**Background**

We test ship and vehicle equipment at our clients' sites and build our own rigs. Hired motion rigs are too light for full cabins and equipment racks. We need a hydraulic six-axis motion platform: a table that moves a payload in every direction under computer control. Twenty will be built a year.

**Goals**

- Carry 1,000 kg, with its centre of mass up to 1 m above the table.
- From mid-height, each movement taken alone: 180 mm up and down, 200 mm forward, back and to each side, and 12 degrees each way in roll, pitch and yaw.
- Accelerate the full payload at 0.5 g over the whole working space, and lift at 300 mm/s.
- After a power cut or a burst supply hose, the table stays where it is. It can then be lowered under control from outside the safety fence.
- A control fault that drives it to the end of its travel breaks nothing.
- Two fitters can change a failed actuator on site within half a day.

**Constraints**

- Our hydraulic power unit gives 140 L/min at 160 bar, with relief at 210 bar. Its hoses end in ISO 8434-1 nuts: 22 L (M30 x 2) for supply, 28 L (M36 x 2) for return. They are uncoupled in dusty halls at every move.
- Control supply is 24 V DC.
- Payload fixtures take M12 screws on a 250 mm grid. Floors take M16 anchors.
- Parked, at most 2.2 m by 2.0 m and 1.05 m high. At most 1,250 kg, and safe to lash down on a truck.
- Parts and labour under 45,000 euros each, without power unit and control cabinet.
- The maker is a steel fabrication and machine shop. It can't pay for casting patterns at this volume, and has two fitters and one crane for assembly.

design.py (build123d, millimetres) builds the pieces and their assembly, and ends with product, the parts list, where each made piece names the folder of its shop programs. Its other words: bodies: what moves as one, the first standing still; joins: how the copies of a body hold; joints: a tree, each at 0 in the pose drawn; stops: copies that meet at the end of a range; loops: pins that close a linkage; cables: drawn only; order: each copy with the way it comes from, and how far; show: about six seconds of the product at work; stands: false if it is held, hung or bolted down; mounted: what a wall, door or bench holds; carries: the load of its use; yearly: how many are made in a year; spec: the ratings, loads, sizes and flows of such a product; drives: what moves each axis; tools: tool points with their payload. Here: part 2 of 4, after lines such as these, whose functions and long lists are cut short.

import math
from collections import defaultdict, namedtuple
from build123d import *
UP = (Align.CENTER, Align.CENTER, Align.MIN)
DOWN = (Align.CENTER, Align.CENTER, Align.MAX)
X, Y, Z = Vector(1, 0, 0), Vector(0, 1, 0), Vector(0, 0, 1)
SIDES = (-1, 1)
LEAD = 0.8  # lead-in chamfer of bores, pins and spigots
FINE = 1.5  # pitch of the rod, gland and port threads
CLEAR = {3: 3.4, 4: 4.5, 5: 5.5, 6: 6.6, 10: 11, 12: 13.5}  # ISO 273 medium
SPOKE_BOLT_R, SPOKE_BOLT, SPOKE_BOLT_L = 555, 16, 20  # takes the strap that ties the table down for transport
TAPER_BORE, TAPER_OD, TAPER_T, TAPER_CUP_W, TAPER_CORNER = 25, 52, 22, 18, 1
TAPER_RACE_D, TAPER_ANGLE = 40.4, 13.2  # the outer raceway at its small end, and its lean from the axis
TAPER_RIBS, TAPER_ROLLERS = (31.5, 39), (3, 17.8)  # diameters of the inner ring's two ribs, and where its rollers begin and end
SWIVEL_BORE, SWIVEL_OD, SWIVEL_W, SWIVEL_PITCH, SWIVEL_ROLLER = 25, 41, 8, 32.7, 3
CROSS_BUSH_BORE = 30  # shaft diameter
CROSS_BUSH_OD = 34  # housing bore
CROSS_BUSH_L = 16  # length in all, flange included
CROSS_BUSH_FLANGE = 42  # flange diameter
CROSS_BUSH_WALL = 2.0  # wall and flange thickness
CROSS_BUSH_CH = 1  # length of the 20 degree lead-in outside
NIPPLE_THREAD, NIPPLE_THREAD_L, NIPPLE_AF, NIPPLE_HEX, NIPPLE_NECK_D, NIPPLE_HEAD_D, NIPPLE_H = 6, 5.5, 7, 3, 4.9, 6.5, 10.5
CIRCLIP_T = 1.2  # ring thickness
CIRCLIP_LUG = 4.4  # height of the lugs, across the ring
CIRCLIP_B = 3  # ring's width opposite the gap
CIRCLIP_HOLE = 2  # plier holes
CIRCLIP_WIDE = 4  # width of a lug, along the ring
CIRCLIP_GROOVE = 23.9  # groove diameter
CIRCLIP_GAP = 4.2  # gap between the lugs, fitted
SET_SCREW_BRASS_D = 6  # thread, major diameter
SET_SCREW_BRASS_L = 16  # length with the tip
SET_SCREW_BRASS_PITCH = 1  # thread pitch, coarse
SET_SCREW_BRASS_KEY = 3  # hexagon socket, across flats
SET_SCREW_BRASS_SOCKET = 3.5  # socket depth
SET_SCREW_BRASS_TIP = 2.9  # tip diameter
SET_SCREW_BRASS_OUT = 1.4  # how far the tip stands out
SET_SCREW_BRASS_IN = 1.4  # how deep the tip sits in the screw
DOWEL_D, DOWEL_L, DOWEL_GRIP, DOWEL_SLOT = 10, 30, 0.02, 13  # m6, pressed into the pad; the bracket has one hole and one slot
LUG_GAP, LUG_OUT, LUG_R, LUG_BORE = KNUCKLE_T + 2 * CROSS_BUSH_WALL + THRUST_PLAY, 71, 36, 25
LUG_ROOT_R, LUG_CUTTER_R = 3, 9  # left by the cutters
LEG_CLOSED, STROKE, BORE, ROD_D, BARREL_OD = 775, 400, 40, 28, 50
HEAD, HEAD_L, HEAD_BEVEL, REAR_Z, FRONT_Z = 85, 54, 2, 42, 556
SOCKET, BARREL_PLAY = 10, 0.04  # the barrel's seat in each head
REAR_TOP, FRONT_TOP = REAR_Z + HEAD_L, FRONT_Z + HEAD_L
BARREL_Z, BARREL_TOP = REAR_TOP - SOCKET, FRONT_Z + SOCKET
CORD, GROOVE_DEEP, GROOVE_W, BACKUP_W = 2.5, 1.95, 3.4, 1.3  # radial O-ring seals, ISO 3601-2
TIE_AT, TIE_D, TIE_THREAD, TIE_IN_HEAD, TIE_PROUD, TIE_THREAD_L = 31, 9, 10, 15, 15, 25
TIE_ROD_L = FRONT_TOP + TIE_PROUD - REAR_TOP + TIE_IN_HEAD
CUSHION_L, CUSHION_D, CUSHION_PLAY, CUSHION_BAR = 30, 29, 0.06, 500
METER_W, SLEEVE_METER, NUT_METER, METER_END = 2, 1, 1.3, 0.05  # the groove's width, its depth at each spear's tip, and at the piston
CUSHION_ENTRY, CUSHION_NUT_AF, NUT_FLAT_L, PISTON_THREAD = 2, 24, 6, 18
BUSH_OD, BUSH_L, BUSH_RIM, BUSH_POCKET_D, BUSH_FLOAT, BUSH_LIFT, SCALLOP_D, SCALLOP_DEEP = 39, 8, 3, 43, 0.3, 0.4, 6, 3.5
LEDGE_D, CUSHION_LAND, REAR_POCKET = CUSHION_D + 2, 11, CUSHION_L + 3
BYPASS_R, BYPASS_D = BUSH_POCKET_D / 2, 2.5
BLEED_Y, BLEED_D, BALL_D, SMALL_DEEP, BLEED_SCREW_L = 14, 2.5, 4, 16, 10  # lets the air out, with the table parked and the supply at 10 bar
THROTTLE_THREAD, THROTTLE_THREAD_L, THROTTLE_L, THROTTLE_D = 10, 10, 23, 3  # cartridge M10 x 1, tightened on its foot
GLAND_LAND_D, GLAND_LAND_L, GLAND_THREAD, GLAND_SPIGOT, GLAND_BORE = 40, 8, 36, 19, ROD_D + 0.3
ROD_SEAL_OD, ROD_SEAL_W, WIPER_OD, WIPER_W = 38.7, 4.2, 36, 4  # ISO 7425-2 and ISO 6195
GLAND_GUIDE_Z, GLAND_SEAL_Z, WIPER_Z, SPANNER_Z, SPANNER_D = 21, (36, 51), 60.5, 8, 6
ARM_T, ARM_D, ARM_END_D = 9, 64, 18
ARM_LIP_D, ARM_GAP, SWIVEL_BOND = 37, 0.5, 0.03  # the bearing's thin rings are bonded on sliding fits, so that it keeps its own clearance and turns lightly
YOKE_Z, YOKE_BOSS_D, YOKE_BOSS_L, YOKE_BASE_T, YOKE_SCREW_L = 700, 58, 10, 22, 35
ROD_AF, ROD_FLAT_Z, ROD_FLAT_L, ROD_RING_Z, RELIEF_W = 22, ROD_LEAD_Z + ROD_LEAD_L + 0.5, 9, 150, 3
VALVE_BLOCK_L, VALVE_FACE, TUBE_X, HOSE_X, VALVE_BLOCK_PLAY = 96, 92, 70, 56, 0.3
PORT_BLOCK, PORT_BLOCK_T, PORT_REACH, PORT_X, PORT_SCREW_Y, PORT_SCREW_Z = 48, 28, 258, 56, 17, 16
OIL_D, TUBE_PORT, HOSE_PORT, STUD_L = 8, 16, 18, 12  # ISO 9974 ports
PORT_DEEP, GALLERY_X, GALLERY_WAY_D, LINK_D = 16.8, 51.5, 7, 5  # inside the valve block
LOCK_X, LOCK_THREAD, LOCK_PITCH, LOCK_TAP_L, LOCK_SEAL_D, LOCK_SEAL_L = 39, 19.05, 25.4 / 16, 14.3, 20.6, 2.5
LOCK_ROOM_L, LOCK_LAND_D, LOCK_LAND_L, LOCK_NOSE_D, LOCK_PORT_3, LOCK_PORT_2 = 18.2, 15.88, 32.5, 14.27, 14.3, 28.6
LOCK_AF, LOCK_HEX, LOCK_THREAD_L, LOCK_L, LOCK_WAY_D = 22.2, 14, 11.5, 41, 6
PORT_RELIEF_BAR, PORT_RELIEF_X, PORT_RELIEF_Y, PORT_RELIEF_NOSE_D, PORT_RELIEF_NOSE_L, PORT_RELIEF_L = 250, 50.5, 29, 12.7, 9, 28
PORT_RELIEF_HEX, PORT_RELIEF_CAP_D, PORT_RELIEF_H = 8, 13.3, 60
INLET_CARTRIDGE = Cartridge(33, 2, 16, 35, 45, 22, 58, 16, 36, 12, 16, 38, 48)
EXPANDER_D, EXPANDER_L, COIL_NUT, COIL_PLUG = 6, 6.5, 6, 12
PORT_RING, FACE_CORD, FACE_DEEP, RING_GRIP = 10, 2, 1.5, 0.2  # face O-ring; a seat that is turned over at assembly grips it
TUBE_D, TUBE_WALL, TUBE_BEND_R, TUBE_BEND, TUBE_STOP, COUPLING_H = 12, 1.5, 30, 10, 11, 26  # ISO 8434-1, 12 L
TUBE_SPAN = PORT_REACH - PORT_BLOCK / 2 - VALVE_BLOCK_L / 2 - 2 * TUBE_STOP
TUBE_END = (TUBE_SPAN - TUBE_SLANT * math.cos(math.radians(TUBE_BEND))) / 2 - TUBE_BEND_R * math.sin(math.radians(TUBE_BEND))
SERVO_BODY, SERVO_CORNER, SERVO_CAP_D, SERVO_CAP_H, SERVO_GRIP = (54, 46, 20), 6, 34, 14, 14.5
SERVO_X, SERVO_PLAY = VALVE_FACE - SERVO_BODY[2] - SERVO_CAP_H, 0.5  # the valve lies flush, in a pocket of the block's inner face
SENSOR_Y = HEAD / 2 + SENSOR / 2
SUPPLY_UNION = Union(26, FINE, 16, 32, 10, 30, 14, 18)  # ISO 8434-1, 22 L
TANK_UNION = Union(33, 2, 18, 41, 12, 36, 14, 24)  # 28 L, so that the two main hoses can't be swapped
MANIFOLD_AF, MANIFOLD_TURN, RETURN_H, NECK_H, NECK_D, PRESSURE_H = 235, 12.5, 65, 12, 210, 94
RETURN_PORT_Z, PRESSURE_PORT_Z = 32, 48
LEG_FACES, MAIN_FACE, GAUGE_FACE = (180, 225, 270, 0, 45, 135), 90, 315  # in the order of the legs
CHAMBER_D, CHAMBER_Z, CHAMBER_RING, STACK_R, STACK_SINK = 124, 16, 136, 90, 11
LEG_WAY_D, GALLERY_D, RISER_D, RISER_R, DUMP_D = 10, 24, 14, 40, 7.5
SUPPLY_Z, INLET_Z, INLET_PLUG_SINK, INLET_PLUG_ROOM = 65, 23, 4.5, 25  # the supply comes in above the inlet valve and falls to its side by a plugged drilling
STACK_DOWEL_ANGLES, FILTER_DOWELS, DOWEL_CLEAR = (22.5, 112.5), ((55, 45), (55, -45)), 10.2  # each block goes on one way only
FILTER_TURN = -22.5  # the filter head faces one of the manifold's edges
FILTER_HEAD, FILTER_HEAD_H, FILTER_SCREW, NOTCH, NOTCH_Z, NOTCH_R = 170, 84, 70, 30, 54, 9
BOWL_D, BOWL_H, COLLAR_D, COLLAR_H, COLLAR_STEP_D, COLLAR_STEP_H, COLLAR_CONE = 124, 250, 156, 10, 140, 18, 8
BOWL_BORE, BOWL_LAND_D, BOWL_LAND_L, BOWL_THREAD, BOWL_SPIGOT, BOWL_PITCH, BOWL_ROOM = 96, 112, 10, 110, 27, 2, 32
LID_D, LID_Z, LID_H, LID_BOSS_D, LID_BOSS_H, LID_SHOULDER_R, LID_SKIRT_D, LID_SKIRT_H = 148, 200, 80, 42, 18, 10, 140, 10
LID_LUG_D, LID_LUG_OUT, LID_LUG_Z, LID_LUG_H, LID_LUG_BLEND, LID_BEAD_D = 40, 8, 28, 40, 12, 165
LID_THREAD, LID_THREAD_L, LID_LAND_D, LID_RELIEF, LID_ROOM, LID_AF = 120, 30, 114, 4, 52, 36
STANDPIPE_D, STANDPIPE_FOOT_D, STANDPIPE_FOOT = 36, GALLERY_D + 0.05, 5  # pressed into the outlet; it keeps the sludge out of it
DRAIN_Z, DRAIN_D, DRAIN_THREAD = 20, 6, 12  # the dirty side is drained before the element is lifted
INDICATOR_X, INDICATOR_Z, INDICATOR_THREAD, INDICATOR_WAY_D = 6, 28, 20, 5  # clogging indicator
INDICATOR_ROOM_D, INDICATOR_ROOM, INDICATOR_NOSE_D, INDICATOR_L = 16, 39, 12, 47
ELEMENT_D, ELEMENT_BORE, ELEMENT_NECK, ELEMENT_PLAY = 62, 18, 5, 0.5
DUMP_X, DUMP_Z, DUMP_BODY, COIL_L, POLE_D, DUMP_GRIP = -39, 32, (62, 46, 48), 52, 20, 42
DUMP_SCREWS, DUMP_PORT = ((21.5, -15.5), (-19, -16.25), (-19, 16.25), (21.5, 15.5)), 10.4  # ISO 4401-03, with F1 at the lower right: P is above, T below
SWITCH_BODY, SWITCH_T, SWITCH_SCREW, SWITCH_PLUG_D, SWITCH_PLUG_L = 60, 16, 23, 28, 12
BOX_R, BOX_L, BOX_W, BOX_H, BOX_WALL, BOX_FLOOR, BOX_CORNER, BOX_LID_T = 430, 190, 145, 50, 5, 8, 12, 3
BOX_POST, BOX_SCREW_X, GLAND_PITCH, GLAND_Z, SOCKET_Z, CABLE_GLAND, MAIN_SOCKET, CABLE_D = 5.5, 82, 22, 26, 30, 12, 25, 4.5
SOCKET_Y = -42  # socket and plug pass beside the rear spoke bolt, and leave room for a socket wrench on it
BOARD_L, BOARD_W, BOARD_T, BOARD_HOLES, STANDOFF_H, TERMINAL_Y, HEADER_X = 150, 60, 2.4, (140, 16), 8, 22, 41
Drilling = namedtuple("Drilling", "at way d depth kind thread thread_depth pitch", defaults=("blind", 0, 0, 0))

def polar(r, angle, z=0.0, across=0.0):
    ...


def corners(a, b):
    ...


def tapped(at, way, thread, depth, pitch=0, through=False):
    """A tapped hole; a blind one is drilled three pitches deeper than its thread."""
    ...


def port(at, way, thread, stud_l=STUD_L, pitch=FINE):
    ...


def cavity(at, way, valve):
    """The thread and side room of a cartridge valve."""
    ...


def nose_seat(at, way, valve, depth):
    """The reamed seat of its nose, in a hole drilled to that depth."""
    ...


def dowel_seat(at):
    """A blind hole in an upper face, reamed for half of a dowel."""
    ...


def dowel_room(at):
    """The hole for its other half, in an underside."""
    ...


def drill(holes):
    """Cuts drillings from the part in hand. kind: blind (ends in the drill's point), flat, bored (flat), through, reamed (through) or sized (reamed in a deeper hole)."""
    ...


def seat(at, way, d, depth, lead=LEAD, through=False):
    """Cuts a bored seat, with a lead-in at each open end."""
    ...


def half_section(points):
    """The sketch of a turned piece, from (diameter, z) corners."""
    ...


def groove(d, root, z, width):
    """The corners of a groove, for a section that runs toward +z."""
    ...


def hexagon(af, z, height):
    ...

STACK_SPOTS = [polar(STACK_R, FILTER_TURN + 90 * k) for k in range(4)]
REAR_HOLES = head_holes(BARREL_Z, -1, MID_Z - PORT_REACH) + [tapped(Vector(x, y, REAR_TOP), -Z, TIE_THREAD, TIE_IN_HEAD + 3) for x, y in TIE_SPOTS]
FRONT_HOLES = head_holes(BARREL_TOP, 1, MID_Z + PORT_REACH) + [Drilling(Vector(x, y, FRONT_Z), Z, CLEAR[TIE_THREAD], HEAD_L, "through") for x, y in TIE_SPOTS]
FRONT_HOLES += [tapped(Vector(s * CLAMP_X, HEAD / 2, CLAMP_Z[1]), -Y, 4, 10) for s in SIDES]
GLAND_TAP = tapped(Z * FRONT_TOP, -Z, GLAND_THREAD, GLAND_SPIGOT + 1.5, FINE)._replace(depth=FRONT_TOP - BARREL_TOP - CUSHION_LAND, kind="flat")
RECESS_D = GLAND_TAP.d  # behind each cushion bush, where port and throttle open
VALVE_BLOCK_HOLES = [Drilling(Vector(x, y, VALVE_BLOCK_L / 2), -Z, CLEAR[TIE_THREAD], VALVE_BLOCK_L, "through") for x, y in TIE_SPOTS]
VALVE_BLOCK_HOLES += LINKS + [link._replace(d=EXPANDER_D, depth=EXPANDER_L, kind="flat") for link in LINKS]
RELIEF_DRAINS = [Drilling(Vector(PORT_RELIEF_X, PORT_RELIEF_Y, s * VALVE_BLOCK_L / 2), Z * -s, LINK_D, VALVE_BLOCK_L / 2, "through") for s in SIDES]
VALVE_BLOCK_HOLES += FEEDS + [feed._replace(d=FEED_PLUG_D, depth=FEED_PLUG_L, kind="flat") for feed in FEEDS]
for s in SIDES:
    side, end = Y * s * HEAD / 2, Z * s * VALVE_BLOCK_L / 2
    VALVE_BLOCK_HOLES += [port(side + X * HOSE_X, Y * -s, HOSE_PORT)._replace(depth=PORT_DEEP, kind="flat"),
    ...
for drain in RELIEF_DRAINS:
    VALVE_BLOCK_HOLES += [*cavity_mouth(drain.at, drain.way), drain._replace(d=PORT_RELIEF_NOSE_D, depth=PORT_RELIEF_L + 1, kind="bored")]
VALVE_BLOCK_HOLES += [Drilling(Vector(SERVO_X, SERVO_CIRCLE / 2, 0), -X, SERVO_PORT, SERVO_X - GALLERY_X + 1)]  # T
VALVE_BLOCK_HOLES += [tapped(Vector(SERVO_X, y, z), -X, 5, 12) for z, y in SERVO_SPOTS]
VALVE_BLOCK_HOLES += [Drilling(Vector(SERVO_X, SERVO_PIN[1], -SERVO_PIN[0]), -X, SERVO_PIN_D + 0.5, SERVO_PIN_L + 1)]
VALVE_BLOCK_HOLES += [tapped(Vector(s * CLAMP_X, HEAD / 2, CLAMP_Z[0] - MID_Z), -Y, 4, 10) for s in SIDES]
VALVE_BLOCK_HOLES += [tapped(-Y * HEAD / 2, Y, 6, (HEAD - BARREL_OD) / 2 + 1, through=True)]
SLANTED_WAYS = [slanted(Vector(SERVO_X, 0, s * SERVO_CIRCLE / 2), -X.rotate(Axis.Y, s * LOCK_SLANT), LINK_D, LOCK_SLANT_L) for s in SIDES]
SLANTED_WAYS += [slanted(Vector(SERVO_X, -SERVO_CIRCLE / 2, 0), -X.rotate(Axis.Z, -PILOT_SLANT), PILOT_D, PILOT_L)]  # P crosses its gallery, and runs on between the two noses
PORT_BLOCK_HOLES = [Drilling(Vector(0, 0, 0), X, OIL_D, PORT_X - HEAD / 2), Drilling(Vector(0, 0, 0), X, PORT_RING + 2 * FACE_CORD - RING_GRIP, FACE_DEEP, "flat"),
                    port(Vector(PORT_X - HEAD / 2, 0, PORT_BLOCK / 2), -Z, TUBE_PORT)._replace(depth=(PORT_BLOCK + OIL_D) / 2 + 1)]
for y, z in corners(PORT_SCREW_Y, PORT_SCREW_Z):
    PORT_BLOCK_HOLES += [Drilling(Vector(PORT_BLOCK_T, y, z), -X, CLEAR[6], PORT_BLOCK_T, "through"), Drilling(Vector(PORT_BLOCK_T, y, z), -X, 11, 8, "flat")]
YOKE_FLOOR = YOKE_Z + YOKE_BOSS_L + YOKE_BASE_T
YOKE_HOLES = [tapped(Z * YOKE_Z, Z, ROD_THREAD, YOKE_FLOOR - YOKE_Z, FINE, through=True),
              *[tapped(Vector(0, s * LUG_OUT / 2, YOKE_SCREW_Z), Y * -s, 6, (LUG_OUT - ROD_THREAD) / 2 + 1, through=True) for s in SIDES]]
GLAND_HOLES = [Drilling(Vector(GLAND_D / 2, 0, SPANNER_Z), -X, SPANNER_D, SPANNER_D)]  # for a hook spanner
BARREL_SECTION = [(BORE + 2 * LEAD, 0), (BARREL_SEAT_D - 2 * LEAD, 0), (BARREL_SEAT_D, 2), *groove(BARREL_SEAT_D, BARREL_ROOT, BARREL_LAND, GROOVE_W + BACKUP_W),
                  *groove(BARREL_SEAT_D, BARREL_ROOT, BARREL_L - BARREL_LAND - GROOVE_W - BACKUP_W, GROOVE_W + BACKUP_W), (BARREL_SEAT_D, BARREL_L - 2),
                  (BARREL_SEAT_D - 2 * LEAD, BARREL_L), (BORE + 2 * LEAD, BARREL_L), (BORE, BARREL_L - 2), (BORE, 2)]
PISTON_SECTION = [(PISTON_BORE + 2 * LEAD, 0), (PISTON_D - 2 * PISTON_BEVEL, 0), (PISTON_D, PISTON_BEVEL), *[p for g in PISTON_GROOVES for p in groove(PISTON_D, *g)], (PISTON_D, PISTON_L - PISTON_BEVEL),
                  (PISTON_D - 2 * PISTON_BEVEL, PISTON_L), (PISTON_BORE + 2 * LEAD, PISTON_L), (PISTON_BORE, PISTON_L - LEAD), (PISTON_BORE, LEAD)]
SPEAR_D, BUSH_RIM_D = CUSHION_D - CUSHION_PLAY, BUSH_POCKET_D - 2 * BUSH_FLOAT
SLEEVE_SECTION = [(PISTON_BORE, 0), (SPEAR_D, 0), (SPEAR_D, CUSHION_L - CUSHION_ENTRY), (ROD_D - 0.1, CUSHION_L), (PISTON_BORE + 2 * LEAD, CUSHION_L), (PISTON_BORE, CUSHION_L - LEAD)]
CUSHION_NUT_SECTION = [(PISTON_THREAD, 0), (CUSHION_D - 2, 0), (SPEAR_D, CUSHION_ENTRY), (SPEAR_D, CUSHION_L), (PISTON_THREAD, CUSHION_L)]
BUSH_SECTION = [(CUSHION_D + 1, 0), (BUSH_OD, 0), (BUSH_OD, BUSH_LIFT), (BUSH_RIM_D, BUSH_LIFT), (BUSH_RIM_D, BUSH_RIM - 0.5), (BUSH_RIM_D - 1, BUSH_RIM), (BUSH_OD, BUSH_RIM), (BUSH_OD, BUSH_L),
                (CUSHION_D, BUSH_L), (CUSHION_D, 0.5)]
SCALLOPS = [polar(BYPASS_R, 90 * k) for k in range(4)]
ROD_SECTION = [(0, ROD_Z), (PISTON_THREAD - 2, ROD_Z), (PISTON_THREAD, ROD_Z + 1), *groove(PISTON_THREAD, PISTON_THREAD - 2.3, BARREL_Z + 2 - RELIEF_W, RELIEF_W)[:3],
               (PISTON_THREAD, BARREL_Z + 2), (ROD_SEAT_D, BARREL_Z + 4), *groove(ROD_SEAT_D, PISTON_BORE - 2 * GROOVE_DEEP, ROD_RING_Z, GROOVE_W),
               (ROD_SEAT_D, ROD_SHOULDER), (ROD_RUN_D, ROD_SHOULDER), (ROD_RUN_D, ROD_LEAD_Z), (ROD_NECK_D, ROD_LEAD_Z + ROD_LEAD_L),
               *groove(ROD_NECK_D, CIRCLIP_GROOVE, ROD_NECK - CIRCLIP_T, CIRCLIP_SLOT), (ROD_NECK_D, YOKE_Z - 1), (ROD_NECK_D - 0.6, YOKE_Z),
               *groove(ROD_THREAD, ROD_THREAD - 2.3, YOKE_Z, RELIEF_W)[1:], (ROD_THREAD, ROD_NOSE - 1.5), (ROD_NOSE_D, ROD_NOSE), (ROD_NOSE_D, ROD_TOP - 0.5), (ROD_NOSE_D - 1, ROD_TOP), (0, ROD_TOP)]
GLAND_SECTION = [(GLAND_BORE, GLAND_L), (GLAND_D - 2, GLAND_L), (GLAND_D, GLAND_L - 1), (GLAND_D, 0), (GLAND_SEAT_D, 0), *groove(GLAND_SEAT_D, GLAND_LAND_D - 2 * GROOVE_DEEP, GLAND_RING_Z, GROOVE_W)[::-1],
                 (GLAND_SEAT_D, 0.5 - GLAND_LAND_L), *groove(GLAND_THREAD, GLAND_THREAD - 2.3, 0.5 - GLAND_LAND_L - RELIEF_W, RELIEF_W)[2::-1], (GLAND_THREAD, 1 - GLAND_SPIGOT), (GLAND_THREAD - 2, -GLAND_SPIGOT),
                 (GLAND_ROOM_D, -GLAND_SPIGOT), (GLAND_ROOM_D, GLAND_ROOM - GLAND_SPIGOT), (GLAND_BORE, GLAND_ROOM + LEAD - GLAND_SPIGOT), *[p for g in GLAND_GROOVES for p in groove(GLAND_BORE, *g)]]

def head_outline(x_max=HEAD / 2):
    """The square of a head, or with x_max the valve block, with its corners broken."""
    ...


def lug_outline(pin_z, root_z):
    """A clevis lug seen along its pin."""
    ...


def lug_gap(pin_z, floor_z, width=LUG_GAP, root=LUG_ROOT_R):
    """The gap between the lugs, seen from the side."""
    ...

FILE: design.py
def clevis(pin_z, root_z, floor_z):
    """Adds two lugs, bored in line, to the part in hand; the inner edges of their round ends lead the knuckle in."""
    extrude(lug_outline(pin_z, root_z), amount=LUG_OUT / 2, both=True)
    extrude(lug_gap(pin_z, floor_z), amount=LUG_R, both=True, mode=Mode.SUBTRACT)
    outward = math.copysign(1, pin_z - floor_z)
    for s in SIDES:
        with BuildSketch(Plane.XY.offset(pin_z)) as lead:
            Polygon((LUG_R - LEAD, s * LUG_GAP / 2), (LUG_R + LEAD, s * LUG_GAP / 2), (LUG_R + LEAD, s * (LUG_GAP / 2 + 2 * LEAD)), align=None)
        revolve(lead.sketch, axis=Axis(Z * pin_z, Y * -outward), revolution_arc=180, mode=Mode.SUBTRACT)
        with Locations(*[Plane((side * (LUG_R - LEAD + LUG_CUTTER_R), s * LUG_GAP / 2, pin_z), z_dir=Y * s) for side in SIDES]):  # the cutter's run-out
            Cone(LUG_CUTTER_R, LUG_CUTTER_R - 2 * LEAD, 2 * LEAD, align=UP, mode=Mode.SUBTRACT)
    seat(Vector(0, LUG_OUT / 2, pin_z), -Y, LUG_BORE, LUG_OUT, through=True)


def make_rear_head():
    with BuildPart() as head:
        extrude(Pos(0, 0, REAR_Z) * head_outline(), amount=HEAD_L)
        clevis(0, REAR_Z, REAR_Z)
        seat(Z * REAR_TOP, -Z, BARREL_OD, SOCKET)
        seat(Z * BARREL_Z, -Z, BUSH_POCKET_D, BUSH_L, lead=BUSH_FLOAT)
        with Locations((0, 0, BARREL_Z)):
            Cylinder(LEDGE_D / 2, REAR_POCKET, align=DOWN, mode=Mode.SUBTRACT)
        with Locations((0, 0, BARREL_Z - REAR_POCKET)):
            Cylinder(RECESS_D / 2, REAR_POCKET - CUSHION_LAND, align=UP, mode=Mode.SUBTRACT)
        drill(REAR_HOLES)
    return head.part


def make_front_head():
    with BuildPart() as head:
        extrude(Pos(0, 0, FRONT_Z) * head_outline(), amount=HEAD_L)
        seat(Z * FRONT_Z, Z, BARREL_OD, SOCKET)
        seat(Z * BARREL_TOP, Z, BUSH_POCKET_D, BUSH_L, lead=BUSH_FLOAT)
        with Locations((0, 0, BARREL_TOP)):
            Cylinder(LEDGE_D / 2, HEAD_L - SOCKET, align=UP, mode=Mode.SUBTRACT)
        seat(Z * FRONT_TOP, -Z, GLAND_LAND_D, GLAND_LAND_L)
        drill([GLAND_TAP, *FRONT_HOLES])
    return head.part


def make_barrel():
    with BuildPart() as barrel:
        revolve(half_section(BARREL_SECTION), axis=Axis.Z)
    return barrel.part


def make_tie_rod():
    with BuildPart() as rod:
        Cylinder(TIE_D / 2, TIE_ROD_L, align=UP)
        with Locations((0, 0, 0), (0, 0, TIE_ROD_L - TIE_THREAD_L)):  # rolled threads
            Cylinder(TIE_THREAD / 2, TIE_THREAD_L, align=UP)
    return rod.part


def make_gland():
    with BuildPart() as gland:
        revolve(half_section(GLAND_SECTION), axis=Axis.Z)
        drill(GLAND_HOLES)
    return gland.part


def make_piston():
    with BuildPart() as piston:
        revolve(half_section(PISTON_SECTION), axis=Axis.Z)
    return piston.part


def meter_line(tip_z, tip_depth):
    """The floor of a spear's groove, from its tip to the piston."""
    return Vector(SPEAR_D / 2 - tip_depth, 0, tip_z), Vector(SPEAR_D / 2 - METER_END, 0, CUSHION_L - tip_z)


def meter_groove(tip, end):
    with BuildSketch(Plane.XZ) as wedge:
        Polygon((tip.X, tip.Z), (CUSHION_D, tip.Z), (CUSHION_D, end.Z), (end.X, end.Z), align=None)
    extrude(wedge.sketch, amount=METER_W / 2, both=True, mode=Mode.SUBTRACT)


SLEEVE_GROOVE, NUT_GROOVE = meter_line(CUSHION_L, SLEEVE_METER), meter_line(0, NUT_METER)


def make_cushion_sleeve():
    with BuildPart() as sleeve:
        revolve(half_section(SLEEVE_SECTION), axis=Axis.Z)
        meter_groove(*SLEEVE_GROOVE)
    return sleeve.part


def make_cushion_nut():
    with BuildPart() as nut:
        revolve(half_section(CUSHION_NUT_SECTION), axis=Axis.Z)
        with Locations(*[(0, s * (CUSHION_NUT_AF + CUSHION_D) / 2, 0) for s in SIDES]):  # spanner flats
            Box(CUSHION_D, CUSHION_D, NUT_FLAT_L, align=UP, mode=Mode.SUBTRACT)
        meter_groove(*NUT_GROOVE)
    return nut.part


def make_cushion_bush():
    with BuildPart() as bush:
        revolve(half_section(BUSH_SECTION), axis=Axis.Z)
        with Locations(*SCALLOPS):
            Cylinder(SCALLOP_D / 2, SCALLOP_DEEP, align=UP, mode=Mode.SUBTRACT)
    return bush.part


def make_piston_rod():
    with BuildPart() as rod:
        revolve(half_section(ROD_SECTION), axis=Axis.Z)
        with Locations(*[(s * (ROD_AF + ROD_D) / 2, 0, ROD_FLAT_Z) for s in SIDES]):  # spanner flats
            Box(ROD_D, ROD_D, ROD_FLAT_L, align=UP, mode=Mode.SUBTRACT)
    return rod.part


def make_rod_yoke():
    with BuildPart() as yoke:
        with Locations((0, 0, YOKE_Z)):
            Cylinder(YOKE_BOSS_D / 2, YOKE_BOSS_L, align=UP)
        clevis(LEG_CLOSED, YOKE_Z + YOKE_BOSS_L, YOKE_FLOOR)
        drill(YOKE_HOLES)
    return yoke.part


def arm_outline():
    with BuildSketch() as outline:
        Circle(ARM_D / 2)
        with Locations((0, SENSOR_Y)):
            Circle(ARM_END_D / 2)
            Rectangle(ARM_END_D, SENSOR_Y, align=(Align.CENTER, Align.MAX))
        fillet(outline.vertices().filter_by_position(Axis.Y, 1, ARM_D / 2), ARM_END_D / 2)
    return outline.sketch


def make_sensor_arm():
    with BuildPart() as arm:
        extrude(arm_outline(), amount=ARM_T)
        with Locations((0, 0, ARM_T)):
            Hole(ARM_LIP_D / 2)
        seat(Vector(), Z, SWIVEL_OD + SWIVEL_BOND, SWIVEL_W, lead=0.4)
        with Locations((0, SENSOR_Y, ARM_T)):
            Hole(CLEAR[5] / 2)
    return arm.part


def servo_outline(play=0):
    with BuildSketch() as outline:
        RectangleRounded(SERVO_BODY[0] + 2 * play, SERVO_BODY[1] + 2 * play, SERVO_CORNER + play)
    return outline.sketch


def servo_pocket():
    return Plane(X * VALVE_FACE, x_dir=-Z, z_dir=X) * servo_outline(SERVO_PLAY)


def make_valve_block():
    with BuildPart() as block:
        extrude(head_outline(VALVE_FACE), amount=VALVE_BLOCK_L / 2, both=True)
        seat(Z * VALVE_BLOCK_L / 2, -Z, BARREL_OD + VALVE_BLOCK_PLAY, VALVE_BLOCK_L, through=True)
        extrude(servo_pocket(), amount=SERVO_X - VALVE_FACE, mode=Mode.SUBTRACT)
        chamfer(block.faces().sort_by(Axis.X)[-1].inner_wires().edges(), LEAD)
        drill(VALVE_BLOCK_HOLES + RELIEF_DRAINS + SLANTED_WAYS)
    return block.part


def make_port_block():
    with BuildPart() as block:
        with BuildSketch(Plane.YZ):
            Rectangle(PORT_BLOCK, PORT_BLOCK)
        extrude(amount=PORT_BLOCK_T)
        drill(PORT_BLOCK_HOLES)
    return block.part


def make_transfer_tube():
    knee, step = TUBE_END + TUBE_BEND_R * math.tan(math.radians(TUBE_BEND / 2)), PORT_X - TUBE_X
    with BuildPart() as tube:
        with BuildLine() as path:
            FilletPolyline((0, 0, 0), (0, 0, knee), (step, 0, TUBE_SPAN - knee), (step, 0, TUBE_SPAN), radius=TUBE_BEND_R)
        with BuildSketch():
            Circle(TUBE_D / 2)
            Circle(TUBE_D / 2 - TUBE_WALL, mode=Mode.SUBTRACT)
        sweep(path=path.line)
    return tube.part


# ---------------------------------------------------------------- Manifold and filter
RISER = polar(RISER_R, MAIN_FACE)
DUMP = Vector(DUMP_X, DUMP_X).rotate(Axis.Z, FILTER_TURN)
FILTER_SPOTS = [Vector(x, y) for x, y in corners(FILTER_SCREW, FILTER_SCREW)]
NOTCH_CORNERS = corners(FILTER_HEAD / 2, FILTER_HEAD / 2)
FILTER_PORTS = [(Vector(0, 0), GALLERY_D), (RISER.rotate(Axis.Z, -FILTER_TURN), RISER_D), (Vector(DUMP_X, DUMP_X), DUMP_D)]  # outlet, inlet, dump
FILTER_RINGS = (26, 16, PORT_RING)
SWITCH_Z = DUMP_Z + DUMP_PORT


def radial_ports(z, leg_to, main_z, main_to, union):
    """A port in each face of a manifold block, drilled in to a radius."""
    holes = []
    for angle in (*LEG_FACES, GAUGE_FACE):
        at, way = polar(MANIFOLD_AF / 2, angle, z), polar(-1, angle)
        holes += [port(at, way, HOSE_PORT), Drilling(at, way, LEG_WAY_D, MANIFOLD_AF / 2 - leg_to)]
    at, way = polar(MANIFOLD_AF / 2, MAIN_FACE, main_z), polar(-1, MAIN_FACE)
    return holes + [port(at, way, union.stud, union.stud_l, union.pitch), Drilling(at, way, union.bore + 1, MANIFOLD_AF / 2 - main_to)]


RETURN_TOP = RETURN_H + NECK_H
STACK_DOWELS = [polar(STACK_R, angle) for angle in STACK_DOWEL_ANGLES]
RETURN_HOLES = radial_ports(RETURN_PORT_Z, CHAMBER_D / 2 - 3, RETURN_PORT_Z, CHAMBER_D / 2 - 3, TANK_UNION) + [Drilling(p + Z * RETURN_TOP, -Z, CLEAR[10], RETURN_TOP, "through") for p in STACK_SPOTS]
RETURN_HOLES += [hole for p in STACK_DOWELS for hole in dowel_seat(p + Z * RETURN_TOP)]
INLET_R = MANIFOLD_AF / 2 - INLET_CARTRIDGE.side
INLET, INLET_TOP, INLET_WAY = polar(MANIFOLD_AF / 2, MAIN_FACE, INLET_Z), polar(INLET_R, MAIN_FACE, PRESSURE_H), polar(-1, MAIN_FACE)
PRESSURE_HOLES = radial_ports(PRESSURE_PORT_Z, GALLERY_D / 2 - 2, SUPPLY_Z, INLET_R - 4, SUPPLY_UNION) + [dowel_room(p) for p in STACK_DOWELS]
PRESSURE_HOLES += [port(INLET_TOP, -Z, HOSE_PORT, STUD_L + INLET_PLUG_SINK)._replace(depth=PRESSURE_H - INLET_Z), Drilling(INLET_TOP, -Z, INLET_PLUG_ROOM, INLET_PLUG_SINK, "flat"),
                   cavity(INLET, INLET_WAY, INLET_CARTRIDGE), *nose_seat(INLET, INLET_WAY, INLET_CARTRIDGE, MANIFOLD_AF / 2 - RISER_R)]
PRESSURE_HOLES += [hole for p in FILTER_DOWELS for hole in dowel_seat(Vector(*p, PRESSURE_H).rotate(Axis.Z, FILTER_TURN))]
PRESSURE_HOLES += [Drilling(p.rotate(Axis.Z, FILTER_TURN) + Z * PRESSURE_H, -Z, ring + 2 * FACE_CORD, FACE_DEEP, "flat") for (p, _), ring in zip(FILTER_PORTS, FILTER_RINGS)]
PRESSURE_HOLES += [Drilling(Z * PRESSURE_H, -Z, GALLERY_D, PRESSURE_H - PRESSURE_PORT_Z + 8), Drilling(RISER + Z * PRESSURE_H, -Z, RISER_D, PRESSURE_H - INLET_Z),
                   Drilling(DUMP + Z * PRESSURE_H, -Z, DUMP_D + 1, PRESSURE_H, "through")]
PRESSURE_HOLES += [tapped(p.rotate(Axis.Z, FILTER_TURN) + Z * PRESSURE_H, -Z, 10, 19) for p in FILTER_SPOTS]
for p in STACK_SPOTS:
    PRESSURE_HOLES += [Drilling(p + Z * PRESSURE_H, -Z, CLEAR[10], PRESSURE_H, "through"), Drilling(p + Z * PRESSURE_H, -Z, 18, STACK_SINK, "flat")]
FILTER_FLOOR = FILTER_HEAD_H - BOWL_ROOM
FILTER_HOLES = [Drilling(p, Z, CLEAR[10], NOTCH_Z, "through") for p in FILTER_SPOTS]
FILTER_HOLES += [dowel_room(Vector(*p)) for p in FILTER_DOWELS]
FILTER_HOLES += [Drilling(Vector(0, 0), Z, GALLERY_D, FILTER_FLOOR, "reamed"), Drilling(FILTER_PORTS[1][0], Z, RISER_D, FILTER_FLOOR, "through"), Drilling(FILTER_PORTS[2][0], Z, DUMP_D + 1, DUMP_Z - DUMP_PORT + 4),
                 Drilling(Vector(DUMP_X, -FILTER_HEAD / 2, SWITCH_Z), Y, DUMP_D, FILTER_HEAD / 2), Drilling(Vector(DUMP_X, -FILTER_HEAD / 2, DUMP_Z - DUMP_PORT), Y, DUMP_D, FILTER_HEAD / 2 + DUMP_X),
                 Drilling(Vector(FILTER_HEAD / 2, 0, SWITCH_Z), -X, DUMP_D, FILTER_HEAD / 2 - 8), Drilling(Vector(-FILTER_HEAD / 2, 0, SWITCH_Z), X, DUMP_D, FILTER_HEAD / 2 - 8),
                 tapped(Vector(-FILTER_HEAD / 2, 0, SWITCH_Z), X, 10, 10, 1)]
FILTER_HOLES += [tapped(Vector(DUMP_X + x, -FILTER_HEAD / 2, DUMP_Z + z), Y, 5, 10) for x, z in DUMP_SCREWS]
FILTER_HOLES += [tapped(Vector(FILTER_HEAD / 2, y, SWITCH_Z + z), -X, 5, 11) for y, z in corners(SWITCH_SCREW, SWITCH_SCREW)]
DRAIN, INDICATOR = Vector(-FILTER_HEAD / 2, FILTER_PORTS[1][0].Y, DRAIN_Z), Vector(INDICATOR_X, FILTER_HEAD / 2, INDICATOR_Z)
FILTER_HOLES += [port(DRAIN, X, DRAIN_THREAD), Drilling(DRAIN, X, DRAIN_D, FILTER_HEAD / 2 + FILTER_PORTS[1][0].X)]  # into the inlet's riser
FILTER_HOLES += [port(INDICATOR, -Y, INDICATOR_THREAD), Drilling(INDICATOR, -Y, INDICATOR_ROOM_D, INDICATOR_ROOM, "flat"), Drilling(INDICATOR, -Y, INDICATOR_NOSE_D, INDICATOR_L + 1, "flat"),
                 Drilling(INDICATOR, -Y, INDICATOR_WAY_D + 2, FILTER_HEAD / 2 - 4)]  # its nose feels the clean side
DIRTY_TAP = Drilling(Vector(INDICATOR_X, FILTER_HEAD / 2 - INDICATOR_ROOM + 4, FILTER_FLOOR), -Z, INDICATOR_WAY_D, FILTER_FLOOR - INDICATOR_Z)  # and its flank the dirty side
FILTER_POCKET = [(0, FILTER_HEAD_H), (BOWL_LAND_D + 2 * LEAD, FILTER_HEAD_H), (BOWL_LAND_D, FILTER_HEAD_H - LEAD), (BOWL_LAND_D, FILTER_HEAD_H - BOWL_LAND_L), (BOWL_THREAD, FILTER_HEAD_H - BOWL_LAND_L),
                 *groove(BOWL_THREAD, BOWL_THREAD + 0.5, FILTER_FLOOR, LID_RELIEF)[:0:-1], (0, FILTER_FLOOR)]
STANDPIPE_SECTION = [(ELEMENT_BORE, -STANDPIPE_FOOT), (STANDPIPE_FOOT_D - 0.6, -STANDPIPE_FOOT), (STANDPIPE_FOOT_D, LEAD - STANDPIPE_FOOT), (STANDPIPE_FOOT_D, 0), (STANDPIPE_D, 0), (STANDPIPE_D, BOWL_ROOM),
                     (GALLERY_D + 2 * LEAD, BOWL_ROOM), (GALLERY_D, BOWL_ROOM - LEAD), (GALLERY_D, BOWL_ROOM - ELEMENT_NECK - 1), (ELEMENT_BORE, BOWL_ROOM - ELEMENT_NECK - 1)]
BOWL_RING_Z, BOWL_SEAT_D, LID_SEAT_D = (-6.5, BOWL_H - 8), BOWL_LAND_D - 0.06, LID_LAND_D - 0.06
BOWL_SECTION = [(BOWL_BORE, -BOWL_SPIGOT), (BOWL_THREAD - 3, -BOWL_SPIGOT), (BOWL_THREAD, 1.5 - BOWL_SPIGOT), *groove(BOWL_THREAD, BOWL_THREAD - 3, 0.5 - BOWL_LAND_L - LID_RELIEF, LID_RELIEF)[:3],
                (BOWL_SEAT_D, 0.5 - BOWL_LAND_L), *groove(BOWL_SEAT_D, BOWL_LAND_D - 2 * GROOVE_DEEP, BOWL_RING_Z[0], GROOVE_W), (BOWL_SEAT_D, 0), (COLLAR_D, 0), (COLLAR_D, COLLAR_H - 2), (COLLAR_D - 4, COLLAR_H),
                (COLLAR_STEP_D, COLLAR_H), (COLLAR_STEP_D, COLLAR_STEP_H), (BOWL_D, COLLAR_STEP_H + COLLAR_CONE), (BOWL_D, LID_Z), *groove(LID_THREAD, LID_THREAD - 3, LID_Z, LID_RELIEF)[1:],
                (LID_THREAD, LID_Z + LID_THREAD_L - 1.5), (LID_THREAD - 3, LID_Z + LID_THREAD_L), (LID_SEAT_D, LID_Z + LID_THREAD_L), *groove(LID_SEAT_D, LID_LAND_D - 2 * GROOVE_DEEP, BOWL_RING_Z[1], GROOVE_W),
                (LID_SEAT_D, BOWL_H - 2), (LID_SEAT_D - 2 * LEAD, BOWL_H), (BOWL_BORE, BOWL_H)]
BOWL_HOLES = [Drilling(Vector(0, COLLAR_D / 2, COLLAR_H / 2), -Y, SPANNER_D, SPANNER_D)]  # for a hook spanner
LID_STEP = LID_THREAD_L + 1 + LID_RELIEF
LID_SECTION = [(0, LID_H + LID_BOSS_H), (LID_BOSS_D - 4, LID_H + LID_BOSS_H), (LID_BOSS_D, LID_H + LID_BOSS_H - 2), (LID_BOSS_D, LID_H), (LID_D, LID_H),
               (LID_D, LID_SKIRT_H + (LID_D - LID_SKIRT_D) / 2), (LID_SKIRT_D, LID_SKIRT_H), (LID_SKIRT_D, 1), (LID_SKIRT_D - 2, 0),
               (LID_THREAD, 0), *groove(LID_THREAD, LID_THREAD + 0.5, LID_STEP - LID_RELIEF, LID_RELIEF)[:3], (LID_LAND_D + 2 * LEAD, LID_STEP), (LID_LAND_D, LID_STEP + 2), (LID_LAND_D, LID_ROOM), (0, LID_ROOM)]
LID_HOLES = [tapped(Z * (LID_H + LID_BOSS_H), -Z, 10, 10, 1), Drilling(Z * (LID_H + LID_BOSS_H), -Z, 5, LID_H + LID_BOSS_H - LID_ROOM, "through")]


def octagon():
    with BuildSketch() as outline:
        RegularPolygon(MANIFOLD_AF / 2, 8, major_radius=False, rotation=22.5)
    return outline.sketch

def make_return_block():
    with BuildPart() as block:
        extrude(octagon(), amount=RETURN_H)
        Cylinder(NECK_D / 2, RETURN_TOP, align=UP)
        seat(Z * RETURN_TOP, -Z, CHAMBER_D, RETURN_TOP - CHAMBER_Z)
        with BuildSketch(Plane.XY.offset(RETURN_TOP)):  # O-ring groove
            Circle((CHAMBER_RING + CORD + GROOVE_W) / 2)
            Circle((CHAMBER_RING + CORD - GROOVE_W) / 2, mode=Mode.SUBTRACT)
        extrude(amount=-GROOVE_DEEP, mode=Mode.SUBTRACT)
        drill(RETURN_HOLES)
    return block.part


def make_pressure_block():
    with BuildPart() as block:
        extrude(octagon(), amount=PRESSURE_H)
        drill(PRESSURE_HOLES)
    return block.part


def notch(corner):
    """The room for a screw's head at a corner of the filter head."""
    with BuildSketch(Plane.XY.offset(NOTCH_Z)) as room:
        with Locations(corner):
            RectangleRounded(2 * NOTCH, 2 * NOTCH, NOTCH_R)
    return room.sketch


def make_filter_head():
    with BuildPart() as head:
        Box(FILTER_HEAD, FILTER_HEAD, FILTER_HEAD_H, align=UP)
        for corner in NOTCH_CORNERS:
            extrude(notch(corner), amount=FILTER_HEAD_H, mode=Mode.SUBTRACT)
        revolve(half_section(FILTER_POCKET), axis=Axis.Z, mode=Mode.SUBTRACT)
        seat(Z * FILTER_FLOOR, -Z, GALLERY_D, STANDPIPE_FOOT, lead=0.4)
        drill([*FILTER_HOLES, DIRTY_TAP])
    return head.part


def make_standpipe():
    with BuildPart() as pipe:
        revolve(half_section(STANDPIPE_SECTION), axis=Axis.Z)
    return pipe.part


def make_filter_bowl():
    with BuildPart() as bowl:
        revolve(half_section(BOWL_SECTION), axis=Axis.Z)
        drill(BOWL_HOLES)
    return bowl.part


def lid_outline():
    """The cap with the lug on its side."""
    with BuildSketch() as outline:
        Circle(LID_D / 2)
        with Locations(((LID_D - LID_LUG_D) / 2 + LID_LUG_OUT, 0)):
            Circle(LID_LUG_D / 2)
        fillet(outline.vertices().filter_by(lambda v: abs(v.Y) > 1), LID_LUG_BLEND)
    return outline.sketch


def make_filter_cap():
    with BuildPart() as cap:
        extrude(lid_outline(), amount=LID_H)
        with BuildSketch(Plane.XZ):  # rounds both ends of the lug
            with Locations((LID_BEAD_D / 2 - LID_LUG_BLEND, LID_LUG_Z + LID_LUG_H / 2)):
                SlotOverall(LID_LUG_H, 2 * LID_LUG_BLEND, rotation=90)
        revolve(axis=Axis.Z, mode=Mode.INTERSECT)
        Cylinder(LID_SKIRT_D / 2, LID_H, align=UP, mode=Mode.SUBTRACT)
        with BuildSketch(Plane.XZ) as section:
            Polygon(*[(d / 2, z) for d, z in LID_SECTION], align=None)
            fillet(section.vertices().group_by(Axis.X)[-1].sort_by(Axis.Y)[-1], LID_SHOULDER_R)
        revolve(axis=Axis.Z)
        with BuildSketch(Plane.XY.offset(LID_H)):  # hexagon for a spanner
            Circle(LID_BOSS_D)
            RegularPolygon(LID_AF / 2, 6, major_radius=False, rotation=30, mode=Mode.SUBTRACT)
        extrude(amount=LID_BOSS_H, mode=Mode.SUBTRACT)
        drill(LID_HOLES)
    return cap.part


# ---------------------------------------------------------------- Junction box
GLAND_XS = [(k - 3) * GLAND_PITCH for k in range(7)]
LEG_SLOTS = {1: (1, 5), 2: (1, 3), 3: (-1, 3), 4: (-1, 5), 5: (-1, 1), 6: (1, 1)}  # side of the box and gland of each valve's cable; its transducer takes the next
SLOT_POLES = (2, 3, 4, 3, 4, 3, 4)  # stop solenoids or pressure switch, then a leg's servo valve and its transducer in turn, each with its screen
LID_SPOTS = corners(BOX_L / 2 - BOX_POST, BOX_W / 2 - BOX_POST)
BOARD_SPOTS = corners(BOARD_HOLES[0] / 2, BOARD_HOLES[1] / 2)
BOX_HOLES = [tapped(Vector(x, s * BOX_W / 2, GLAND_Z), -s * Y, CABLE_GLAND, BOX_WALL, FINE, through=True) for s in SIDES for x in GLAND_XS]
BOX_HOLES += [tapped(Vector(BOX_L / 2, SOCKET_Y, SOCKET_Z), -X, MAIN_SOCKET, BOX_WALL, FINE, through=True)]
BOX_HOLES += [tapped(Vector(x, y, BOX_H), -Z, 4, 9) for x, y in LID_SPOTS] + [tapped(Vector(x, y, 0), Z, 3, BOX_FLOOR, through=True) for x, y in BOARD_SPOTS]
BOX_HOLES += [Drilling(Vector(s * BOX_SCREW_X, 0, 0), Z, CLEAR[5], BOX_FLOOR, "through") for s in SIDES]


def box_outline():
    with BuildSketch() as outline:
        RectangleRounded(BOX_L, BOX_W, BOX_POST)
    return outline.sketch


def box_room():
    with BuildSketch() as room:
        RectangleRounded(BOX_L - 2 * BOX_WALL, BOX_W - 2 * BOX_WALL, BOX_CORNER)
    return room.sketch


def make_junction_box():
    with BuildPart() as box:
        extrude(box_outline(), amount=BOX_H)
        extrude(Pos(0, 0, BOX_FLOOR) * box_room(), amount=BOX_H, mode=Mode.SUBTRACT)
        drill(BOX_HOLES)
    return box.part


def make_box_lid():
    with BuildPart() as lid:
        extrude(box_outline(), amount=BOX_LID_T)
        with Locations(*[(x, y, BOX_LID_T) for x, y in LID_SPOTS]):
            Hole(CLEAR[4] / 2)
    return lid.part


def make_junction_board():
    with BuildPart() as board:
        with BuildSketch():
            Rectangle(BOARD_L, BOARD_W)
            with Locations(*BOARD_SPOTS):
                Circle(1.6, mode=Mode.SUBTRACT)
        extrude(amount=BOARD_T)
    return board.part


# ---------------------------------------------------------------- Bought parts
SCREW_HEADS = {3: (5.5, 2.5), 4: (7, 3), 5: (8.5, 4), 6: (10, 5), 10: (16, 8), 12: (18, 10)}  # ISO 4762: head, key


def make_screw(d, length):
    head, key = SCREW_HEADS[d]
    with BuildPart() as screw:
        revolve(half_section([(0, -length), (0.8 * d, -length), (d, 0.1 * d - length), (d, 0), (head, 0), (head, 0.9 * d), (head - 0.2 * d, d), (0, d)]), axis=Axis.Z)
        with BuildSketch(Plane.XY.offset(d)):
            RegularPolygon(key / 2, 6, major_radius=False)
        extrude(amount=-0.55 * d, mode=Mode.SUBTRACT)
    return screw.part


def make_set_screw_brass_screw():
    up = (Align.CENTER, Align.CENTER, Align.MIN)
    with BuildPart() as screw:
        with Locations((0, 0, SET_SCREW_BRASS_OUT)):
            Cylinder(SET_SCREW_BRASS_D / 2, SET_SCREW_BRASS_L - SET_SCREW_BRASS_OUT, align=up)
        chamfer(screw.edges().filter_by(GeomType.CIRCLE), 0.6 * SET_SCREW_BRASS_PITCH)
        with Locations((0, 0, SET_SCREW_BRASS_OUT)):
            Cylinder(SET_SCREW_BRASS_TIP / 2, SET_SCREW_BRASS_IN, align=up, mode=Mode.SUBTRACT)
        with BuildSketch(Plane.XY.offset(SET_SCREW_BRASS_L)):
            RegularPolygon(SET_SCREW_BRASS_KEY / 2, 6, major_radius=False)
        extrude(amount=-SET_SCREW_BRASS_SOCKET, mode=Mode.SUBTRACT)
    return screw.part


def make_set_screw_brass_tip():
    with BuildPart() as tip:
        Cylinder(SET_SCREW_BRASS_TIP / 2, SET_SCREW_BRASS_OUT + SET_SCREW_BRASS_IN, align=(Align.CENTER, Align.CENTER, Align.MIN))
        chamfer(tip.edges().sort_by(Axis.Z)[0], 0.08 * SET_SCREW_BRASS_TIP)
    return tip.part


def make_grub_screw(d, length):
    with BuildPart() as screw:
        revolve(half_section([(0, -length), (d - 1.2, -length), (d, 0.6 - length), (d, 0), (0, 0)]), axis=Axis.Z)
        with BuildSketch():
            RegularPolygon(d / 4, 6, major_radius=False)
        extrude(amount=-d / 2, mode=Mode.SUBTRACT)
    return screw.part


def make_nut(d, af, height, collar=0):
    with BuildPart() as nut:
        revolve(half_section([(d, 0), (af, 0), (1.2 * af, 0.08 * af), (1.2 * af, height - 0.08 * af), (af, height), (d, height)]), axis=Axis.Z)
        with BuildSketch():
            RegularPolygon(af / 2, 6, major_radius=False)
        extrude(amount=height, mode=Mode.INTERSECT)
        if collar:
            revolve(half_section([(d, height), (0.94 * af, height), (0.94 * af, height + collar / 2), (0.8 * af, height + collar), (d, height + collar)]), axis=Axis.Z)
    return nut.part


def make_spoke_bolt():
    af, height = 1.5 * SPOKE_BOLT, 10
    with BuildPart() as bolt:
        revolve(half_section([(0, -SPOKE_BOLT_L), (SPOKE_BOLT - 1.2, -SPOKE_BOLT_L), (SPOKE_BOLT, 0.6 - SPOKE_BOLT_L), (SPOKE_BOLT, 0), (af, 0), (1.2 * af, 0.08 * af),
                              (1.2 * af, height - 0.08 * af), (af, height), (0, height)]), axis=Axis.Z)
        with BuildSketch():
            RegularPolygon(af / 2, 6, major_radius=False)
        extrude(amount=SPOKE_BOLT_L, both=True, mode=Mode.INTERSECT)
    return bolt.part


def make_ring(bore, outside, height):
    with BuildPart() as ring:
        Cylinder(outside / 2, height, align=UP)
        Cylinder(bore / 2, height, align=UP, mode=Mode.SUBTRACT)
    return ring.part


def make_o_ring(bore, cord):
    with BuildPart() as ring:
        Torus((bore + cord) / 2, cord / 2)
    return ring.part


def make_dowel():
    with BuildPart() as dowel:
        Cylinder(DOWEL_D / 2, DOWEL_L, align=UP)
        chamfer(dowel.edges().filter_by(GeomType.CIRCLE), 1)
    return dowel.part


def make_ball():
    with BuildPart() as ball:
        Sphere(BALL_D / 2)
    return ball.part


def raceway_d(z):
    return TAPER_RACE_D + 2 * z * math.tan(math.radians(TAPER_ANGLE))


def make_taper_outer_ring():
    with BuildPart() as ring:
        revolve(half_section([(TAPER_RACE_D, 0), (TAPER_OD - 2 * TAPER_CORNER, 0), (TAPER_OD, TAPER_CORNER), (TAPER_OD, TAPER_CUP_W), (raceway_d(TAPER_CUP_W), TAPER_CUP_W)]), axis=Axis.Z)
    return ring.part


def make_taper_inner_ring():
    """Its cage and rollers are drawn as one cone on this ring"""
    with BuildPart() as ring:
        revolve(half_section([(TAPER_BORE, 0), (TAPER_RIBS[0], 0), *[(raceway_d(z) - 0.08, z) for z in TAPER_ROLLERS], (TAPER_RIBS[1], TAPER_T),
                              (TAPER_BORE + 2 * TAPER_CORNER, TAPER_T), (TAPER_BORE, TAPER_T - TAPER_CORNER)]), axis=Axis.Z)
    return ring.part


def make_cross_bush_bush():
    lead = CROSS_BUSH_CH * math.tan(math.radians(20))
    with BuildPart() as bush:
        with Locations((0, 0, CROSS_BUSH_WALL - CROSS_BUSH_L)):
            Cylinder(CROSS_BUSH_OD / 2, CROSS_BUSH_L, align=(Align.CENTER, Align.CENTER, Align.MIN))
        chamfer(bush.edges().filter_by(GeomType.CIRCLE).sort_by(Axis.Z)[0], CROSS_BUSH_CH, lead, reference=bush.faces().filter_by(GeomType.CYLINDER)[0])
        Cylinder(CROSS_BUSH_FLANGE / 2, CROSS_BUSH_WALL, align=(Align.CENTER, Align.CENTER, Align.MIN))
        Cylinder(CROSS_BUSH_BORE / 2, 3 * CROSS_BUSH_L, mode=Mode.SUBTRACT)
        fillet(bush.edges().filter_by(GeomType.CIRCLE).group_by(Axis.Z)[-1].sort_by(SortBy.RADIUS)[0], 0.9 * CROSS_BUSH_WALL)  # the bend
        with Locations((0, -CROSS_BUSH_FLANGE / 2, 0)):
            Box(0.1 + 0.008 * CROSS_BUSH_OD, CROSS_BUSH_FLANGE, 3 * CROSS_BUSH_L, mode=Mode.SUBTRACT)  # the joint
    return bush.part


SWIVEL_TRACK = SWIVEL_ROLLER * math.sqrt(2)  # across the corners of the rollers' square


def make_swivel_outer_ring():
    inside, middle = SWIVEL_PITCH + 0.5, SWIVEL_W / 2
    with BuildPart() as ring:
        revolve(half_section([(inside, 0), (SWIVEL_OD, 0), (SWIVEL_OD, SWIVEL_W), (inside, SWIVEL_W), (inside, middle + SWIVEL_TRACK / 2),
                              (SWIVEL_PITCH + SWIVEL_TRACK + 0.06, middle), (inside, middle - SWIVEL_TRACK / 2)]), axis=Axis.Z)
        chamfer(ring.edges().filter_by(GeomType.CIRCLE).group_by(SortBy.RADIUS)[-1], 0.4)
    return ring.part


def make_swivel_inner_ring():
    """The row of crossed rollers is drawn as one ridge on this ring"""
    outside, low, high = SWIVEL_PITCH - 0.5, (SWIVEL_W - SWIVEL_TRACK) / 2, (SWIVEL_W + SWIVEL_TRACK) / 2
    with BuildPart() as ring:
        revolve(half_section([(SWIVEL_BORE, 0), (outside, 0), (outside, low), (SWIVEL_PITCH, low), (SWIVEL_PITCH + SWIVEL_TRACK, SWIVEL_W / 2), (SWIVEL_PITCH, high),
                              (outside, high), (outside, SWIVEL_W), (SWIVEL_BORE, SWIVEL_W)]), axis=Axis.Z)
        chamfer(ring.edges().filter_by(GeomType.CIRCLE).group_by(SortBy.RADIUS)[0], 0.4)
    return ring.part


def make_grease_nipple():
    """Its way and the ball that closes it are left out"""
    with BuildPart() as nipple:
        revolve(half_section([(0, -NIPPLE_THREAD_L), (NIPPLE_THREAD, -NIPPLE_THREAD_L), (NIPPLE_THREAD, NIPPLE_HEX), (NIPPLE_NECK_D, NIPPLE_H - 5), (NIPPLE_HEAD_D, NIPPLE_H - 3),
                              (NIPPLE_HEAD_D / 2, NIPPLE_H), (0, NIPPLE_H)]), axis=Axis.Z)
        hexagon(NIPPLE_AF, 0, NIPPLE_HEX)
    return nipple.part


def make_wiper():
    with BuildPart() as wiper:
        revolve(half_section([(ROD_D + 1.5, 0), (WIPER_OD + 0.2, 0), (WIPER_OD + 0.2, WIPER_W), (ROD_D - 0.4, WIPER_W), (ROD_D - 0.4, WIPER_W - 1)]), axis=Axis.Z)
    return wiper.part


def make_throttle_screw():
    """A cartridge whose captive needle meters the cushion's by-pass, and whose ball check lets the oil back in; its inside is drawn as an open way"""
    foot, waist = THROTTLE_THREAD - 1.2, THROTTLE_THREAD - 3.5
    with BuildPart() as screw:
        revolve(half_section([(0, 0), (THROTTLE_THREAD, 0), (THROTTLE_THREAD, -THROTTLE_THREAD_L), (waist, -THROTTLE_THREAD_L), (waist, 1 - THROTTLE_L), (foot, 1 - THROTTLE_L),
                              (foot, -THROTTLE_L), (0, -THROTTLE_L)]), axis=Axis.Z)
        with BuildSketch():
            RegularPolygon(2.5, 6, major_radius=False)
        extrude(amount=-4, mode=Mode.SUBTRACT)
        drill([Drilling(-Z * THROTTLE_L, Z, THROTTLE_D, 5, "flat"), *[Drilling(way * -waist + Z * (3 - THROTTLE_L), way, BYPASS_D, 2 * waist, "through") for way in (X, Y)]])
    return screw.part


def make_blocking_valve():
    """The supply on its nose holds the poppet open, as it is drawn; without it no oil leaves the cylinder. Its inside and its seals are left out"""
    land, nose, waist = LOCK_LAND_D - 0.04, LOCK_NOSE_D - 0.04, LOCK_NOSE_D - 1.5
    with BuildPart() as valve:
        revolve(half_section([(0, 0), (LOCK_THREAD, 0), (LOCK_THREAD, -LOCK_THREAD_L), (waist, -LOCK_THREAD_L), (land, -LOCK_ROOM_L), (land, LOCK_WAY_D - 0.5 - LOCK_PORT_2),
                              (waist, LOCK_WAY_D - 0.5 - LOCK_PORT_2), (waist, -LOCK_LAND_L), (nose, -LOCK_LAND_L - 1), (nose, -LOCK_L), (0, -LOCK_L)]), axis=Axis.Z)
        hexagon(LOCK_AF, 0, LOCK_HEX)
        drill([Drilling(Vector(-LOCK_THREAD, 0, -z), X, LINK_D, 2 * LOCK_THREAD, "through") for z in (LOCK_PORT_3, LOCK_PORT_2)])
        drill([Drilling(Z * (LOCK_WAY_D / 2 - LOCK_PORT_3), -Z, LOCK_WAY_D, LOCK_PORT_2 - LOCK_PORT_3 + LOCK_WAY_D, "flat")])
    return valve.part


def make_port_relief_valve():
    """It is drawn shut, as it stands under its setting. Its inside and its seals are left out"""
    nose, waist, land = PORT_RELIEF_NOSE_D - 0.04, PORT_RELIEF_NOSE_D - 3, PORT_RELIEF_NOSE_L - PORT_RELIEF_L
    with BuildPart() as valve:
        revolve(half_section([(0, 0), (LOCK_THREAD, 0), (LOCK_THREAD, -LOCK_THREAD_L), (waist, -LOCK_THREAD_L), (waist, land), (nose, land), (nose, 1 - PORT_RELIEF_L),
                              (nose - 1, -PORT_RELIEF_L), (0, -PORT_RELIEF_L)]), axis=Axis.Z)
        hexagon(LOCK_AF, 0, PORT_RELIEF_HEX)
        Cylinder(PORT_RELIEF_CAP_D / 2, PORT_RELIEF_H, align=UP)
        drill([Drilling(-Z * PORT_RELIEF_L, Z, LOCK_WAY_D, PORT_RELIEF_NOSE_L, "flat")])
    return valve.part


def make_inlet_valve():
    """It is drawn open, as it stands with current"""
    inlet = INLET_CARTRIDGE
    waist, nose = inlet.nose_d - 1, inlet.nose_d - 0.04
    with BuildPart() as valve:
        revolve(half_section([(0, 0), (inlet.thread, 0), (inlet.thread, -inlet.thread_l), (waist, -inlet.thread_l), (waist, 1 - inlet.floor), (nose, -inlet.floor), (nose, 1 - inlet.length),
                              (waist, -inlet.length), (0, -inlet.length)]), axis=Axis.Z)
        hexagon(inlet.af, 0, inlet.hex_h)
        Cylinder(inlet.pole_d / 2, inlet.hex_h + inlet.coil_l + COIL_NUT, align=UP)
        drill([Drilling(-Z * inlet.length, Z, inlet.way, inlet.length - inlet.side + inlet.way / 2, "flat"),
               Drilling(Vector(-inlet.nose_d, 0, -inlet.side), X, inlet.way - 2, 2 * inlet.nose_d, "through")])
    return valve.part


def coil_plug(valve):
    """The middle of the plug on a coil's side."""
    return Vector((valve.coil_d + COIL_PLUG) / 2, 0, valve.hex_h + valve.coil_l - COIL_PLUG)


def make_coil(valve):
    """The coil of a seat valve, with its plug and its nut."""
    top, nut = valve.hex_h + valve.coil_l, valve.pole_d + 8
    with BuildPart() as coil:
        with Locations(coil_plug(valve) - X * COIL_PLUG / 2):
            Box(2 * COIL_PLUG, COIL_PLUG, COIL_PLUG)
        with Locations((0, 0, valve.hex_h)):
            Cylinder(valve.coil_d / 2, valve.coil_l, align=UP)
        with Locations((0, 0, top)):
            Cylinder(nut / 2, COIL_NUT, align=UP)
        Cylinder(valve.pole_d / 2, top + COIL_NUT, align=UP, mode=Mode.SUBTRACT)
    return coil.part


def make_expander(d, length):
    with BuildPart() as plug:
        Cylinder(d / 2, length, align=DOWN)
        drill([Drilling(Vector(), -Z, d - 2, 1, "flat")])  # where its ball was driven in
    return plug.part


def make_circlip_ring():
    inner = CIRCLIP_GROOVE / 2  # it sits on the groove's floor
    across = CIRCLIP_GAP / 2 + CIRCLIP_WIDE / 2  # from the middle to a plier hole
    with BuildPart() as ring:
        with BuildSketch() as flat:
            with Locations((0, 0.2 * CIRCLIP_B)):
                Circle(inner + 0.8 * CIRCLIP_B)  # off centre: the ring thins towards its lugs
            with Locations((-across, -0.6 * inner), (across, -0.6 * inner)):
                Rectangle(CIRCLIP_WIDE, inner + CIRCLIP_LUG, align=(Align.CENTER, Align.MAX))
            Circle(inner + CIRCLIP_LUG, mode=Mode.INTERSECT)
            Circle(inner, mode=Mode.SUBTRACT)
            Rectangle(CIRCLIP_GAP, inner + 2 * CIRCLIP_LUG, align=(Align.CENTER, Align.MAX), mode=Mode.SUBTRACT)
            fillet(flat.vertices(), 0.15 * CIRCLIP_B)
            down = math.sqrt((inner + CIRCLIP_LUG - CIRCLIP_HOLE) ** 2 - across ** 2)
            with Locations((-across, -down), (across, -down)):
                Circle(CIRCLIP_HOLE / 2, mode=Mode.SUBTRACT)  # for the pliers
        extrude(amount=CIRCLIP_T)
    return ring.part
